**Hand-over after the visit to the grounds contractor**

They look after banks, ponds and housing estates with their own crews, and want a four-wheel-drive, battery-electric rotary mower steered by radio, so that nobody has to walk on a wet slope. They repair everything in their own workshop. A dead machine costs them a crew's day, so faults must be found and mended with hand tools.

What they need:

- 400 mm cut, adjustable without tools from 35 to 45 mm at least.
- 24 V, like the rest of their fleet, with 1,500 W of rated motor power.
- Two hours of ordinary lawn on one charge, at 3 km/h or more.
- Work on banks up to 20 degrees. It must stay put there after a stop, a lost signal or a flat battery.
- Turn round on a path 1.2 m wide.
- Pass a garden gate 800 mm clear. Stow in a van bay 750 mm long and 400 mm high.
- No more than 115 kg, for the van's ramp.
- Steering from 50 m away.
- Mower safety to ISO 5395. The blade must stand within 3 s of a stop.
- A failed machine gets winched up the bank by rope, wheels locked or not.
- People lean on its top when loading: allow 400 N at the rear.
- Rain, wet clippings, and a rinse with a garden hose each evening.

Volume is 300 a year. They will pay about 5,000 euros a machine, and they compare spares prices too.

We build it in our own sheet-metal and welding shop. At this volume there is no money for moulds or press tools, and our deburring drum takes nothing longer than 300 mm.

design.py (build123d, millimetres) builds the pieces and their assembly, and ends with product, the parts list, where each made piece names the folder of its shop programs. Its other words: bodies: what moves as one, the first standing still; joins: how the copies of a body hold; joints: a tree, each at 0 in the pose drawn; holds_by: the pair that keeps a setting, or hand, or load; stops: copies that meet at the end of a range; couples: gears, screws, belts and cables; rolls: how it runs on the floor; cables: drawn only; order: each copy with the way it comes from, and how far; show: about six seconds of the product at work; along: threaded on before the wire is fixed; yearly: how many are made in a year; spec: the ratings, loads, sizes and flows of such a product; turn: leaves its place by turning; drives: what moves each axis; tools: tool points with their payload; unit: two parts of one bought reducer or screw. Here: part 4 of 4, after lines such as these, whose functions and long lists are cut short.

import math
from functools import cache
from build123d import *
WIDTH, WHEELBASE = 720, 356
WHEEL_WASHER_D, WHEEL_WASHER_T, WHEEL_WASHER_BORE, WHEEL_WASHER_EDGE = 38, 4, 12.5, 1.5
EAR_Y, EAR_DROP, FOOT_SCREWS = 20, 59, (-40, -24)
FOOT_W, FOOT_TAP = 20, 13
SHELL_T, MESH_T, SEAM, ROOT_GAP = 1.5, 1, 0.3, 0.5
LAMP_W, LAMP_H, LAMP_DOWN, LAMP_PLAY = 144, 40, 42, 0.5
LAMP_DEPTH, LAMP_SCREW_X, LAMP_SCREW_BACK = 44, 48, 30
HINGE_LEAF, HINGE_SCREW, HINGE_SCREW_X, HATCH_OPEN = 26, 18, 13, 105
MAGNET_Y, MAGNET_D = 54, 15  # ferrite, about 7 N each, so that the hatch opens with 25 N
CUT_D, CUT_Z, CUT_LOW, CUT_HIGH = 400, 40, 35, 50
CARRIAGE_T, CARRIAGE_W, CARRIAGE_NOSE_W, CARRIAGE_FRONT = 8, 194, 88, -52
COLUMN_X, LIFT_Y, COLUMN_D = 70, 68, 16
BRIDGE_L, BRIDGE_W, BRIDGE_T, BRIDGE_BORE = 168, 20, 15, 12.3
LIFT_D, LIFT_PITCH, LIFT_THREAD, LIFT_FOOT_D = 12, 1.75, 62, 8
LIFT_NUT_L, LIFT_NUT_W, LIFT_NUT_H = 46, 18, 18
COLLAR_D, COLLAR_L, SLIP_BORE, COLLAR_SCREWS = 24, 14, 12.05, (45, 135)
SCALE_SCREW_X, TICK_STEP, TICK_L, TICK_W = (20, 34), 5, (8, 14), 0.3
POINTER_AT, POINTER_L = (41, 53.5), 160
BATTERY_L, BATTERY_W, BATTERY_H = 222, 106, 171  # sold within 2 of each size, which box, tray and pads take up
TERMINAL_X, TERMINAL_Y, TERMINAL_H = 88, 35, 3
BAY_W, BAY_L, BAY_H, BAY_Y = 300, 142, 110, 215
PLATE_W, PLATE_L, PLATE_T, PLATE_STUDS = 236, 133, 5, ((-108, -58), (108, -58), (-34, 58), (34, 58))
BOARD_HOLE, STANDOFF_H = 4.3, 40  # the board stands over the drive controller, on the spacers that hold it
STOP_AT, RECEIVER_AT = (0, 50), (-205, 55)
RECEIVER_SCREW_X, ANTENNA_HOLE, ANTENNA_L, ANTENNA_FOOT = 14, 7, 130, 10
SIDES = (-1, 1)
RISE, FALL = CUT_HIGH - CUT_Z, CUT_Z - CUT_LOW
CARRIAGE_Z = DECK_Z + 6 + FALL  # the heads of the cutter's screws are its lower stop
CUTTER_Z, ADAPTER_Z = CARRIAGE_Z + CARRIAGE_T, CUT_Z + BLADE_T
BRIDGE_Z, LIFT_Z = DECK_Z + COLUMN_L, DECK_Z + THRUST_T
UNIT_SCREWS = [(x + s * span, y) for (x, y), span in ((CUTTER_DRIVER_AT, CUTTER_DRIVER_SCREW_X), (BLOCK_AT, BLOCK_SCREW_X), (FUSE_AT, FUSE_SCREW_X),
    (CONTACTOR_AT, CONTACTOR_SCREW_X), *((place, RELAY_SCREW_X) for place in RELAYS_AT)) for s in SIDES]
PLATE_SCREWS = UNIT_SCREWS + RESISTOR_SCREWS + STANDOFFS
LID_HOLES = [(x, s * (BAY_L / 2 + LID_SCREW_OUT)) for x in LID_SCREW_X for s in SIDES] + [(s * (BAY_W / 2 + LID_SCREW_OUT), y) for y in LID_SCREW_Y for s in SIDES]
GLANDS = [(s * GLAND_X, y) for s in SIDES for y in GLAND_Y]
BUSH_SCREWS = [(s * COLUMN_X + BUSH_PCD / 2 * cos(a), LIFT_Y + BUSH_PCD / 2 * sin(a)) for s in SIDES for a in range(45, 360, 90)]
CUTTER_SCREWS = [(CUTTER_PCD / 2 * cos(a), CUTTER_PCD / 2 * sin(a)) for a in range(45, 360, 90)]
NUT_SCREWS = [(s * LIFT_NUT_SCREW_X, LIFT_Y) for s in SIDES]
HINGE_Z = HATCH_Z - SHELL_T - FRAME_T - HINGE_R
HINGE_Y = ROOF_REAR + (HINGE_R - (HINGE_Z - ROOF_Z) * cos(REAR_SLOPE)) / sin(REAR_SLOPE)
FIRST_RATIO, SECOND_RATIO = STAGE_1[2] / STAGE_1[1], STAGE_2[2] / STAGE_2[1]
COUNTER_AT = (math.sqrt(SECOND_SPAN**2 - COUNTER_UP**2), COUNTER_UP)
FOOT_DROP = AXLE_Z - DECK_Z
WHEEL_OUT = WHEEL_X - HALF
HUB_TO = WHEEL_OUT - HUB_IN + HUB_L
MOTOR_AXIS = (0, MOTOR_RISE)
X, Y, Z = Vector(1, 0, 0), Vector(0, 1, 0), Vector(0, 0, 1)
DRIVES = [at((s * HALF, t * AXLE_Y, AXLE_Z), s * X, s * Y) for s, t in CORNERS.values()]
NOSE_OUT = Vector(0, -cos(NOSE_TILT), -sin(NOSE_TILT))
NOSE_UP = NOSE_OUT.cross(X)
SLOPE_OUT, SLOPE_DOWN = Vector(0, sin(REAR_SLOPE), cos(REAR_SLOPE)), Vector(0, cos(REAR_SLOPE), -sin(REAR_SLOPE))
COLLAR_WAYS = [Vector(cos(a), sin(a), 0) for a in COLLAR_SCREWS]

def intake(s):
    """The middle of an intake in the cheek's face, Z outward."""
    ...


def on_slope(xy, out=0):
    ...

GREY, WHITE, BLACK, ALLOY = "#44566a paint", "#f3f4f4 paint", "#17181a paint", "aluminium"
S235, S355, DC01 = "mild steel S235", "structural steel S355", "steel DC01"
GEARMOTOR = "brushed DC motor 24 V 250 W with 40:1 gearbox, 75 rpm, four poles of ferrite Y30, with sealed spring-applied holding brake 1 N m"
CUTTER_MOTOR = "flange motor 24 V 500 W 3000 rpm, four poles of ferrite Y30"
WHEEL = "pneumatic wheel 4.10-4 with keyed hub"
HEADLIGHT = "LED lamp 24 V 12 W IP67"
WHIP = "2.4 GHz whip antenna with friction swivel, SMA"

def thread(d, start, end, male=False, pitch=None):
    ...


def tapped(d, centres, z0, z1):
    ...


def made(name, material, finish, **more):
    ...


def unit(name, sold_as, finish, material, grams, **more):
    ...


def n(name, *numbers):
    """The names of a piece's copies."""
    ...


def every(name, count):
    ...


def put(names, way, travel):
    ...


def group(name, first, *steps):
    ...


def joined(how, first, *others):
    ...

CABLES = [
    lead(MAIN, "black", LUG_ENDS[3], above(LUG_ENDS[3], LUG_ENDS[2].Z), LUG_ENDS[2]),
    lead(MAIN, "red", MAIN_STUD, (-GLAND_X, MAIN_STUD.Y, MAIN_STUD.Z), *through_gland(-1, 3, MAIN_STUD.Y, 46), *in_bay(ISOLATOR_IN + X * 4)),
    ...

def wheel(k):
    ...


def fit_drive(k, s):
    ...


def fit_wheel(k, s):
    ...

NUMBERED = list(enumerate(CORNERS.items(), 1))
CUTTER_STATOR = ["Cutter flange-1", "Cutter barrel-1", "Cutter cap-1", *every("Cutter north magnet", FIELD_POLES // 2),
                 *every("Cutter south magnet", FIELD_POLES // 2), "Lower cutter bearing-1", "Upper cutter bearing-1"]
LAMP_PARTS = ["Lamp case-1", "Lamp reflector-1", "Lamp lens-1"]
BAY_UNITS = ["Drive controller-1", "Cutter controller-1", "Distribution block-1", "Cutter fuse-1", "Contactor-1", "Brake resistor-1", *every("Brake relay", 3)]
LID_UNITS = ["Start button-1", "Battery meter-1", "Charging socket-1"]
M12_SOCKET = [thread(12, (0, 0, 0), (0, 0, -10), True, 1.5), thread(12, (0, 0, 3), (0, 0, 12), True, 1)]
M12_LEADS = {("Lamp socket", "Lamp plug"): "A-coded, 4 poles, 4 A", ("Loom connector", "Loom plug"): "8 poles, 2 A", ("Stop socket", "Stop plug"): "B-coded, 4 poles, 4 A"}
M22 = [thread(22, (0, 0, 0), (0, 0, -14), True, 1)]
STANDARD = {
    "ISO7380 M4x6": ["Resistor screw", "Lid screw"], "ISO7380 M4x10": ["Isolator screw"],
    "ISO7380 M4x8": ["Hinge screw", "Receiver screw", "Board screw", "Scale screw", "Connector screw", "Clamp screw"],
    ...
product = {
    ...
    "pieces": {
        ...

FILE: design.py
        **made("Bridge", S355, GREY, threads=tapped(4, [(x, 0) for x in SCALE_SCREW_X], 0, BRIDGE_T)),
        **made("Height scale", "stainless steel 304", "stainless steel"),
        **made("Carriage", S355, GREY, threads=tapped(4, BUSH_SCREWS, 0, CARRIAGE_T) + tapped(5, NUT_SCREWS, 0, CARRIAGE_T) + tapped(6, [POINTER_AT], 0, CARRIAGE_T)),
        **made("Lift nut", "brass C360", "brass", threads=tapped(LIFT_D, [(0, 0)], 0, LIFT_NUT_H)),
        **made("Lift screw", "stainless steel 303", "stainless steel", threads=[thread(LIFT_D, (0, 0, 0), (0, 0, LIFT_THREAD), True)]),
        **made("Lift collar", "stainless steel 303", "stainless steel",
               threads=[thread(6, *(way * d / 2 + Z * COLLAR_L / 2 for d in (COLLAR_D, SLIP_BORE))) for way in COLLAR_WAYS]),
        **made("Lift knob", "aluminium 6061-T6", ALLOY),
        **made("Blade adapter", "steel C45", "zinc steel"),
        **made("Blade", "alloy steel 42CrMo4", BLACK),
        **made("Blade washer", S235, "zinc steel"),
        **made("Battery mat", "rubber EPDM", "black rubber"),
        **made("Strap pad", "foam", "black foam"),  # closed-cell EPDM, as is the gasket
        **made("Bay gasket", "foam", "black foam"),
        **made("Mounting plate", "aluminium 6061-T6", ALLOY, threads=tapped(4, PLATE_SCREWS, 0, PLATE_T)),
        **made("Control board", "FR4", "green plastic"),
        **unit("Gear housing", GEARMOTOR, ALLOY, "aluminium A380", 580, threads=tapped(8, [(s * EAR_Y, -EAR_DROP) for s in SIDES], 0, 18)),
        **unit("Gear cover", GEARMOTOR, ALLOY, "aluminium A380", 170),
        **unit("Motor barrel", GEARMOTOR, BLACK, S235, 680, threads=[thread(8, (0, -FOOT_DROP, z), (0, FOOT_TAP - FOOT_DROP, z)) for z in FOOT_SCREWS]),
        **unit("Motor cap", GEARMOTOR, ALLOY, "aluminium A380", 200),
        **unit("Wheel brake", GEARMOTOR, BLACK, S235, 240),
        **unit("Brake disc", GEARMOTOR, "steel", "steel C45", 25),
        **unit("End shield", GEARMOTOR, ALLOY, "aluminium A380", 47),
        **unit("Motor magnet", GEARMOTOR, "dark grey plastic", "ferrite", 75),
        **unit("Motor armature", GEARMOTOR, "copper", "electrical steel M400-50A", 1250),
        **unit("Armature bearing", GEARMOTOR, "steel", "bearing steel 100Cr6", 10),
        **unit("Countershaft", GEARMOTOR, "steel", "case-hardening steel 16MnCr5", 110),
        **unit("Inner countershaft bearing", GEARMOTOR, "steel", "bearing steel 100Cr6", 8),
        **unit("Outer countershaft bearing", GEARMOTOR, "steel", "bearing steel 100Cr6", 7),
        **unit("Output shaft", GEARMOTOR, "steel", "case-hardening steel 16MnCr5", 560,
               threads=[thread(12, (0, 0, HUB_TO - 2), (0, 0, HUB_TO + WHEEL_WASHER_T + 16), True)]),
        **unit("Inner output bearing", GEARMOTOR, "steel", "bearing steel 100Cr6", 22),
        **unit("Outer output bearing", GEARMOTOR, "steel", "bearing steel 100Cr6", 80),
        **unit("Shaft seal", GEARMOTOR, "black rubber", "rubber NBR", 8),
        **unit("Rim", WHEEL, "#ff5a0a paint", DC01, 720),
        **unit("Tyre", WHEEL, "black rubber", "rubber NR", 1300),
        **unit("Inner tube", WHEEL, "black rubber", "rubber", 160),
        **unit("Valve", WHEEL, "black rubber", "rubber", 10),
        **unit("Wheel key", "parallel key DIN 6885 A 6x6x25", "steel", "steel C45", 7),
        **unit("Cutter key", "parallel key DIN 6885 A 6x6x40", "steel", "steel C45", 11),
        **unit("Cross pin", "slotted spring pin ISO 8752 4x24", "stainless steel", "stainless spring steel 301", 1.5),
        **unit("Column washer", "heavy washer DIN 7349, 8.4x21x4", "zinc steel", "steel C45", 9),
        **unit("Lug washer", "thick washer DIN 7349, 6.4x17x3", "zinc steel", S235, 4.6),
        **unit("Drive pin", "round-head grooved pin ISO 8746 3x16, brass", "brass", "brass C260", 1.2),
        **unit("Friction washer", "curved spring washer 12.5x20x0.5, free height 2.2", "stainless steel", "stainless spring steel 301", 0.8, flexible=True),
        "Wheel nut": {"bought": "ISO7040 M12", "finish": "blackened steel"},
        **unit("Cutter flange", CUTTER_MOTOR, ALLOY, "aluminium A380", 280, threads=tapped(6, CUTTER_SCREWS, 0, 12)),
        **unit("Cutter barrel", CUTTER_MOTOR, BLACK, S235, 1020),
        **unit("Cutter cap", CUTTER_MOTOR, ALLOY, "aluminium A380", 230),
        **unit("Cutter north magnet", CUTTER_MOTOR, "dark grey plastic", "ferrite", 150),
        **unit("Cutter south magnet", CUTTER_MOTOR, "dark grey plastic", "ferrite", 150),
        **unit("Cutter armature", CUTTER_MOTOR, "copper", "electrical steel M400-50A",
               2400, threads=tapped(10, [(0, 0)], ADAPTER_Z + 2 - CUTTER_Z, ADAPTER_Z + 30 - CUTTER_Z)),
        **unit("Lower cutter bearing", CUTTER_MOTOR, "steel", "bearing steel 100Cr6", 80),
        **unit("Upper cutter bearing", CUTTER_MOTOR, "steel", "bearing steel 100Cr6", 22),
        **unit("Ball bushing", "flanged linear ball bushing LMF16LUU", "steel", "bearing steel 100Cr6", 190),
        **unit("Battery", "sealed AGM lead battery 12 V 40 Ah with handle", "#1c2a2a plastic", "ABS", 12500,
               threads=tapped(6, [(s * TERMINAL_X, -TERMINAL_Y) for s in SIDES], BATTERY_H + TERMINAL_H, BATTERY_H + TERMINAL_H - 14)),
        **unit("Main fuse", "sealed battery terminal fuse block, 125 A and 10 A, 58 V, IP66", "red plastic", "PBT-GF30", 90),
        **unit("Ring lug", "insulated ring terminal 16 mm2 M6", "tin", "copper", 8),
        **unit("Terminal boot", "insulating cap for an M6 battery terminal", "black rubber", "rubber EPDM", 3),
        **unit("Drive controller", "four-channel motor driver 24 V 4 x 30 A with current limit and a brake output of 1 A on each channel", BLACK, "aluminium 6063-T6", 320),
        **unit("Cutter controller", "motor driver 24 V 40 A with current limit, overload fold-back, stall cut-out and electric brake", BLACK, "aluminium 6063-T6", 160),
        **unit("Distribution block", "two-pole distribution terminal block 200 A", "light grey plastic", "PA6-GF30 V0", 110),
        **unit("Cutter fuse", "fuse 60 A 32 V in a bolt-down holder", "black plastic", "PBT-GF30", 35),
        **unit("Contactor", "contactor 24 V 200 A with auxiliary contact", "black plastic", "PBT-GF30", 260),
        **unit("Brake relay", "twin changeover relay 24 V 2 x 60 A", "black plastic", "PBT-GF30", 80),
        **unit("Brake resistor", "pulse resistor 0.1 ohm, 500 J, SOT-227", "black plastic", "PPS-GF40", 30),
        **unit("Cable clamp", "saddle clamp for a 7 mm cable", "black plastic", "PA6", 2),
        **unit("Lead clip", "self-adhesive clip for a 4 mm cable", "black plastic", "PA6", 1),
        **unit("Gland nut", "gland lock nut M16x1.5", "nickel", "brass C360", 8, threads=[thread(16, (0, 0, 0), (0, 0, 5), pitch=1.5)]),
        **{name: piece for (socket, _), kind in M12_LEADS.items()
           for name, piece in unit(socket, f"keyed panel socket M12, {kind}, IP67", "nickel", "brass C360", 14, threads=M12_SOCKET).items()},
        **unit("Socket nut", "gland lock nut M12x1.5", "nickel", "brass C360", 5, threads=[thread(12, (0, 0, 0), (0, 0, 5), pitch=1.5)]),
        # Only a plug's coupling ring turns; it is drawn in one with the plug
        **{name: piece for (_, plug), kind in M12_LEADS.items()
           for name, piece in unit(plug, f"keyed right-angled plug M12, {kind}, IP67", "black plastic", "TPU", 18, threads=[thread(12, (0, 0, 0), (0, 0, 8), pitch=1)]).items()},
        **unit("Motor connector", "sealed four-pole connector, two poles of 40 A and two of 5 A", "black plastic", "PA6", 20),
        **unit("Standoff", "hexagon spacer M4x40, male and female", "brass", "brass C360", 14,
               threads=[thread(4, (0, 0, 0), (0, 0, -8), True), thread(4, (0, 0, STANDOFF_H), (0, 0, STANDOFF_H - 9))]),
        **unit("Lamp case", HEADLIGHT, BLACK, "aluminium A380", 260,
               threads=[thread(5, (s * LAMP_SCREW_X, -LAMP_H / 2, -LAMP_SCREW_BACK), (s * LAMP_SCREW_X, 11 - LAMP_H / 2, -LAMP_SCREW_BACK)) for s in SIDES]),
        **unit("Lamp reflector", HEADLIGHT, "chrome", "PC", 30),
        **unit("Lamp lens", HEADLIGHT, "clear", "PC", 13),
        **unit("Catch magnet", f"ferrite disc magnet {MAGNET_D}x8, grade Y30", "dark grey plastic", "ferrite", 7),
        **unit("Hinge base", "screw-on hinge half 42 mm, two knuckles", "zinc steel", S235, 24),
        **unit("Hinge leaf", "weld-on hinge half 21 mm, one knuckle", GREY, S235, 14),
        **unit("Stop button", "emergency stop switch 22 mm, two breaking contacts, 24 V 3 A, sealed, IP67", "red plastic", "PA6", 50, threads=M22),
        **unit("Start button", "push button switch 22 mm, 24 V 3 A, IP65", "green plastic", "PA6", 25, threads=M22),
        **unit("Battery meter", "panel voltmeter 22 mm, 24 V 0.3 W, IP65", "black plastic", "PC", 20, threads=M22),
        **unit("Charging socket", "keyed panel socket 22 mm with cap, 10 A, IP67", "black plastic", "PA6", 25, threads=M22),
        **unit("Panel nut", "lock nut M22x1", "black plastic", "PA6", 3, threads=[thread(22, (0, 0, 0), (0, 0, 5), pitch=1)]),
        **unit("Isolator", "battery isolator switch 48 V 200 A, IP67", "black plastic", "PA6-GF30", 130),
        **unit("Receiver", "radio receiver 2.4 GHz, 6 channels, 5 V 0.2 W, IP65", "black plastic", "ABS", 30,
               threads=[*tapped(4, [(s * RECEIVER_SCREW_X, 0) for s in SIDES], 0, -9), thread(6.35, (0, 0, SHELL_T), (0, 0, SHELL_T + 8), True, 0.7)]),
        **unit("Antenna foot", WHIP, "black plastic", "TPE", 4, threads=[thread(6.35, (0, 0, 0), (0, 0, 9), pitch=0.7)]),
        **unit("Antenna", WHIP, "black plastic", "TPE", 10),
        **{name: {"bought": size} for size, names in STANDARD.items() for name in names},
    },
    "bodies": {
        "frame": ["Deck-1"],
        **{f"{corner} wheel": [*wheel(k), *(f"{name}-{k}" for name in ("Output shaft", "Wheel spacer", "Wheel key", "Wheel washer", "Wheel nut"))]
           for k, (corner, _) in NUMBERED},
        **{f"{corner} countershaft": n("Countershaft", k) for k, (corner, _) in NUMBERED},
        **{f"{corner} rotor": [f"Motor armature-{k}", f"Brake disc-{k}"] for k, (corner, _) in NUMBERED},
        "lift": ["Carriage-1", "Guard tube-1", *every("Ball bushing", 2), *every("Bushing screw", 8),
                 "Lift nut-1", *every("Lift nut screw", 2), "Pointer-1", "Pointer nut-1", *CUTTER_STATOR, *every("Cutter screw", 4)],
        "knob": ["Lift screw-1", "Lift collar-1", *every("Collar screw", 2), "Lift knob-1", "Cross pin-1"],
        "blade": ["Cutter armature-1", "Cutter key-1", "Blade adapter-1", *every("Drive pin", 2), "Blade-1", "Blade washer-1", "Spring washer-1", "Blade bolt-1"],
        "hatch": ["Hatch-1", "Hatch frame-1", *every("Hatch stay", 2), *every("Hatch mesh", 2), *every("Hinge leaf", 2)],
        "antenna": ["Antenna-1"],
    },
    "joins": [
        # MIG fillets on the chassis and the carriage
        *joined("weld", "Deck-1", ["Doubler-1", "Tow web-1"], every("Skirt", 2),
                every("Front post", 2), every("Rear post", 2), every("Tow lug", 2), every("Cross bar", 2), n("Shell bracket", 3, 4)),
        *(join for bar in every("Cross bar", 2) for join in joined("weld", bar, every("Skirt", 2))),
        *joined("weld", "Rear rail-1", every("Rear post", 2), every("Roof rail", 2), ["Roof carrier-1"]),
        *([f"Roof pad-{k}", f"Roof rail-{k}", "weld"] for k in (1, 2)),
        *joined("weld", "Tow pin-1", every("Tow lug", 2)),
        *joined("weld", "Battery tray-1", every("Front post", 2), every("Shell bracket", 2)),
        *joined("weld", "Bay-1", every("Bay foot", 2)),
        ["Guard tube-1", "Carriage-1", "weld"],
        # TIG seams and tacks on the shell and the hatch
        *joined("weld", "Shell-1", ["Wedge-1", "Nose plate-1"], every("Edge strip", 2), every("Cheek", 2), every("Shell lug", 2)),
        *joined("weld", "Wedge-1", every("Wedge vent", 2)),
        *joined("weld", "Lamp shelf-1", ["Nose plate-1"], every("Shell lug", 2)),
        *([f"Intake ring-{k}", f"{other}-{k}", "weld"] for k in (1, 2) for other in ("Cheek", "Intake screen")),
        *joined("weld", "Hatch frame-1", ["Hatch-1"], every("Hatch stay", 2), every("Hinge leaf", 2)),
        # The white meshes are coated apart and bonded from behind
        ["Bonnet vent-1", "Wedge-1", "glue"],
        *joined("glue", "Hatch-1", every("Hatch mesh", 2)),
        *joined("glue", "Shell-1", every("Catch magnet", 2), every("Lead clip", 3)),
        ["Battery mat-1", "Battery box-1", "glue"], ["Battery mat-2", "Battery tray-1", "glue"], ["Bay gasket-1", "Bay lid-1", "glue"],
        *(join for k in (1, 2) for join in joined("glue", f"Battery strap-{k}", n("Strap pad", 2 * k - 1, 2 * k))),
        # The rubber boots are pushed on by hand and pull off again
        *([f"Terminal boot-{k}", f"Terminal bolt-{k}", "press"] for k in range(1, 5)),
        *joined("press", "Battery tray-1", n("Strap nut", 3, 4)),
        *joined("press", "Battery box-1", every("Strap nut", 2), every("Box stud", 4)),
        *joined("press", "Bay-1", every("Plate stud", 4), every("Lid nut", len(LID_HOLES)), every("Isolator nut", 2)),
        *joined("press", "Blade adapter-1", every("Drive pin", 2)),
        *joined("press", "Cross pin-1", ["Lift screw-1", "Lift knob-1"]),
    ],
    "joints": [
        *({"name": f"{corner} {part}", "type": "hinge", "on": "frame", "moves": f"{corner} {part}",
           "at": [round(v, 3) for v in (DRIVES[k - 1] * Pos(*axis)).position], "axis": [1, 0, 0]}
          for k, (corner, _) in NUMBERED for part, axis in (("wheel", (0, 0, WHEEL_OUT)), ("countershaft", (*COUNTER_AT, 18)), ("rotor", (*MOTOR_AXIS, -30)))),
        {"name": "height knob", "type": "hinge", "on": "frame", "moves": "knob", "at": [0, LIFT_Y, BRIDGE_Z], "axis": [0, 0, -1],
         "range": [-FALL / LIFT_PITCH * 360, RISE / LIFT_PITCH * 360], "holds_by": ["Friction washer-1", "Lift collar-1"]},
        {"name": "cutting height", "type": "slide", "on": "frame", "moves": "lift", "at": [0, LIFT_Y, CARRIAGE_Z], "axis": [0, 0, 1], "range": [-FALL, RISE]},
        {"name": "blade", "type": "hinge", "on": "lift", "moves": "blade", "at": [0, 0, CUTTER_Z], "axis": [0, 0, -1]},
        # Lifted by its first louvre; two magnets hold it shut, and its weight holds it open on the stays
        {"name": "hatch", "type": "hinge", "on": "frame", "moves": "hatch",
         "at": [0, HINGE_Y, HINGE_Z], "axis": [-1, 0, 0], "range": [0, HATCH_OPEN], "holds_by": "hand"},
        {"name": "antenna", "type": "hinge", "on": "frame", "moves": "antenna", "at": [round(v, 3) for v in on_slope(RECEIVER_AT, ANTENNA_FOOT).position],
         "axis": list(SLOPE_OUT), "holds_by": ["Antenna foot-1", "Antenna-1"]},
    ],
    "stops": [
        {"joint": "cutting height", "at": -FALL, "between": ["Cutter screw-1", "Deck-1"]},
        {"joint": "cutting height", "at": RISE, "between": ["Ball bushing-1", "Bridge-1"]},
        {"joint": "hatch", "at": 0, "between": ["Hatch-1", "Catch magnet-1"]},
        {"joint": "hatch", "at": HATCH_OPEN, "between": ["Hatch stay-1", "Roof carrier-1"]},
    ],
    "couples": [
        *({"follows": f"{corner} countershaft", "drive": f"{corner} wheel", "ratio": -SECOND_RATIO,
           "between": [f"Countershaft-{k}", f"Output shaft-{k}"], "unit": True} for k, (corner, _) in NUMBERED),
        *({"follows": f"{corner} rotor", "drive": f"{corner} countershaft", "ratio": -FIRST_RATIO,
           "between": [f"Motor armature-{k}", f"Countershaft-{k}"], "unit": True} for k, (corner, _) in NUMBERED),
        {"follows": "cutting height", "drive": "height knob", "ratio": LIFT_PITCH / 360, "between": ["Lift nut-1", "Lift screw-1"]},
    ],
    "rolls": {"along": [0, -1, 0], "wheels": [[f"{corner} wheel", f"Tyre-{k}"] for k, (corner, _) in NUMBERED]},
    "drives": [
        # 0.8 N m at 3000 rpm through 40:1 at 80%; the brake on the armature holds 40 N m at the wheel
        *({"joint": f"{corner} wheel", "by": [f"Motor barrel-{k}", f"Motor armature-{k}"],
           "rated": 25, "peak": 58, "speed": 450, "brake": True} for k, (corner, _) in NUMBERED),
        {"joint": "blade", "by": ["Cutter barrel-1", "Cutter armature-1"], "rated": 1.6, "peak": 2.4, "speed": 18000, "brake": False},
    ],
    "tools": [{"on": "Blade-1", "at": [0, 0, CUT_Z], "payload_kg": 0}],
    "cables": CABLES,
    "order": [
        {"put": ["Deck-1"]},
        put(["Doubler-1"], -Z, 40),
        put(every("Cross bar", 2), -Z, 20),
        *(put(n("Skirt", k), X * s, 20) for k, s in enumerate(SIDES, 1)),
        put(every("Tow lug", 2), Z, 20),
        put(["Tow web-1"], Z, 90),
        put(["Tow pin-1"], X, 55),
        put([*every("Front post", 2), *every("Rear post", 2), *n("Shell bracket", 3, 4)], Z, 20),
        put(["Rear rail-1"], Z, 20),
        put(every("Roof rail", 2), -Y, 20),
        put(["Roof carrier-1", *every("Roof pad", 2)], Z, 30),
        group("tray", ["Battery tray-1"], put(every("Shell bracket", 2), -Y, 10)),
        put(["@tray"], Z, 30),
        put(n("Strap nut", 3, 4), -Z, 10),
        put(n("Battery mat", 2), Z, 95),
        put(every("Motor connector", 4), Z, 20),
        put(every("Connector screw", 4), Z, 15),

        put(every("Column", 2), Z, 20),
        put(every("Column washer", 2), -Z, 10),
        put(every("Column screw", 2), -Z, 25),
        put(["Thrust washer-1"], Z, 10),
        group("cutter", ["Carriage-1"],
              put(["Guard tube-1"], -Z, 10),
              put(["Lift nut-1"], Z, 10),
              put(every("Lift nut screw", 2), Z, 30),
              put([*CUTTER_STATOR, "Cutter armature-1"], Z, 90),
              put(every("Cutter screw", 4), -Z, 20),
              put(["Cutter key-1"], X, 8),
              put(["Pointer-1"], Z, 15),
              put(["Pointer nut-1"], Z, POINTER_L),
              group("lift screw", ["Lift screw-1"], put(["Lift collar-1"], Z, 125),
                    *(put(n("Collar screw", k), way, 10) for k, way in enumerate(COLLAR_WAYS, 1))),
              put(["@lift screw"], Z, 55)),
        put(["@cutter"], Z, 260),
        put(every("Ball bushing", 2), Z, 110),
        put(["Friction washer-1"], Z, 115),
        put(["Bridge-1"], Z, 115),
        put(n("Column washer", 3, 4), Z, 10),
        put(every("Bridge screw", 2), Z, 25),
        put(every("Bushing screw", 8), Z, 20),
        put(["Height scale-1"], Z, 10),
        put(every("Scale screw", 2), Z, 12),
        put(["Lift knob-1"], Z, 35),
        put(["Cross pin-1"], -X, 30),
        *(step for k, (_, (s, _)) in NUMBERED for step in fit_drive(k, s)),

        group("box", ["Battery box-1"], put(every("Strap nut", 2), -Z, 10), put(every("Box stud", 4), Z, 20), put(n("Battery mat", 1), Z, 160)),
        put(["@box"], Z, 260),
        put(every("Box nut", 4), -Z, 15),
        group("bay", ["Bay-1"],
              put(every("Bay foot", 2), -Z, 10),
              put(every("Plate stud", 4), -Y, 20),
              put(every("Lid nut", len(LID_HOLES)), -Y, 10),
              put(every("Isolator nut", 2), -Z, 8),
              put(every("Gland", len(GLANDS)), -Y, 35),
              put(every("Gland nut", len(GLANDS)), Y, 10),
              group("electrics", ["Mounting plate-1"],
                    put(BAY_UNITS, Y, 15),
                    put([*every("Unit screw", len(UNIT_SCREWS)), *every("Resistor screw", 2), *every("Standoff", 4)], Y, 12),
                    put(["Control board-1"], Y, 10),
                    put(every("Board screw", 4), Y, 10)),
              put(["@electrics"], Y, BAY_H),
              put(every("Plate nut", 4), Y, 15),
              put([f"{socket}-1" for socket, _ in M12_LEADS], Z, 25),
              put(every("Socket nut", 3), -Z, 10),
              put(["Isolator-1"], Z, 45),
              put(every("Isolator screw", 2), Z, 15),
              group("lid", ["Bay lid-1"], put(["Bay gasket-1"], -Y, 10), put(LID_UNITS, Y, 45), put(every("Panel nut", 3), -Y, 40)),
              put(["@lid"], Y, 45),
              put(every("Lid screw", len(LID_HOLES)), Y, 15)),
        put(["@bay"], Y, 160),
        put(every("Bay screw", 4), -Z, 20),
        put(every("Cable clamp", 2), Z, 20),
        put(every("Clamp screw", 4), Z, 15),

        put(every("Battery", 2), Z, 250),
        *(step for k in (1, 2) for step in (
            group(f"strap {k}", n("Battery strap", k), put(n("Strap pad", 2 * k - 1, 2 * k), -Z, 30)), put([f"@strap {k}"], Z, 100))),
        put(every("Strap screw", 4), Z, 15),
        *(put(names, Z, 15) for names in (["Main fuse-1", *n("Ring lug", 2)], n("Terminal bolt", 1, 3), n("Terminal boot", 1, 3))),
        *({"put": names, "path": [[0, 25, 0], [0, 0, 130]]} for names in (n("Ring lug", 1, 3), n("Terminal bolt", 2, 4), n("Terminal boot", 2, 4))),

        group("shell", ["Shell-1"],
              put(every("Edge strip", 2), -Z, 30),
              put(every("Shell lug", 2), -Z, 20),
              group("wedge", ["Wedge-1"], put(every("Wedge vent", 2), -Z, 10)),
              put(["@wedge"], Z, 60),
              *(step for k, s in enumerate(SIDES, 1) for out in [Plane(intake(s)).z_dir] for step in (
                  group(f"intake {k}", n("Intake ring", k), put(n("Intake screen", k), -out, 10), put(n("Cheek", k), out, 10)),
                  put([f"@intake {k}"], -Z, 80))),
              group("nose", ["Nose plate-1"], put(["Lamp shelf-1"], -NOSE_OUT, 10)),
              put(["@nose"], NOSE_OUT, 60),
              {"put": ["Bonnet vent-1"], "path": [[0, 0, -2], [0, 40, 4], [0, 0, -70]]},
              put(["Stop button-1"], SLOPE_OUT, 45),
              put(n("Panel nut", 4), -SLOPE_OUT, 40),
              put(["Receiver-1"], -SLOPE_OUT, 15),
              put(every("Receiver screw", 2), SLOPE_OUT, 12),
              put(["Antenna foot-1", "Antenna-1"], SLOPE_OUT, 15),
              put(every("Lead clip", 2), -Z, 30),
              put(n("Lead clip", 3), -X, 10),
              put(every("Catch magnet", 2), Z, 10),
              put(LAMP_PARTS, NOSE_OUT, 50),
              put(every("Lamp screw", 2), -NOSE_UP, 15)),
        put(["@shell"], Z, 260),
        put(every("Roof screw", 2), Z, 15),
        *(put(n(name, *pair), way, 20) for pair, way in (((1, 2), -Y), ((3, 4), Y)) for name in ("Lug washer", "Lug screw")),
        put([f"{plug}-1" for _, plug in M12_LEADS], Z, 12),
        put(every("Hinge base", 2), SLOPE_OUT, 12),
        put(every("Hinge screw", 4), SLOPE_OUT, 12),
        group("hatch", ["Hatch-1"],
              put(["Hatch frame-1"], -Z, 15),
              put([*every("Hinge leaf", 2), *every("Hatch stay", 2)], -Z, 15),
              put(every("Hatch mesh", 2), -Z, 15)),
        {"put": ["@hatch"], "turn": {"at": [0, HINGE_Y, HINGE_Z], "axis": [-1, 0, 0], "angle": 85}, "path": [[0, 0, 10], [0, -25, 0], [0, 0, 70]]},
        *(put(n(name, k), X * s * way, travel) for k, s in enumerate(SIDES, 1) for name, way, travel in (("Hinge bolt", 1, 55), ("Hinge nut", -1, 12))),

        put(["Rear flap-1"], -Y, 20),
        put(every("Flap washer", 5), -Y, 20),
        put(["Flap strip-1"], -Y, 20),
        put(every("Flap screw", 5), Y, 20),
        *(step for k, (_, (s, _)) in NUMBERED for step in fit_wheel(k, s)),

        group("adapter", ["Blade adapter-1"], put(every("Drive pin", 2), Z, 20)),
        put(["@adapter"], -Z, 65),
        put(["Blade-1"], -Z, 25),
        put(["Blade washer-1"], -Z, 15),
        put(["Spring washer-1"], -Z, 10),
        put(["Blade bolt-1"], -Z, 35),
    ],
    "show": [
        {"move": {"hatch": 100}, "seconds": 0.8},
        {"move": {"height knob": -FALL / LIFT_PITCH * 360}, "seconds": 1},
        {"move": {"hatch": 0}, "seconds": 0.6},
        {"move": {"antenna": 90}, "seconds": 0.4},
        {"light": True, "move": {"blade": 720}, "seconds": 0.4},
        {"move": {"roll": 800, "blade": 5040}, "seconds": 3, "steady": True},
    ],
    "spec": {
        "size": [WIDTH, 640, 370], "grams": 102000, "volts": 24, "watts": 1500, "run_hours": 2,
        "work": [{"drive": "height knob", "by": "hand", "out": "cutting height", "travel": RISE + FALL, "newtons": 80}],
    },
}
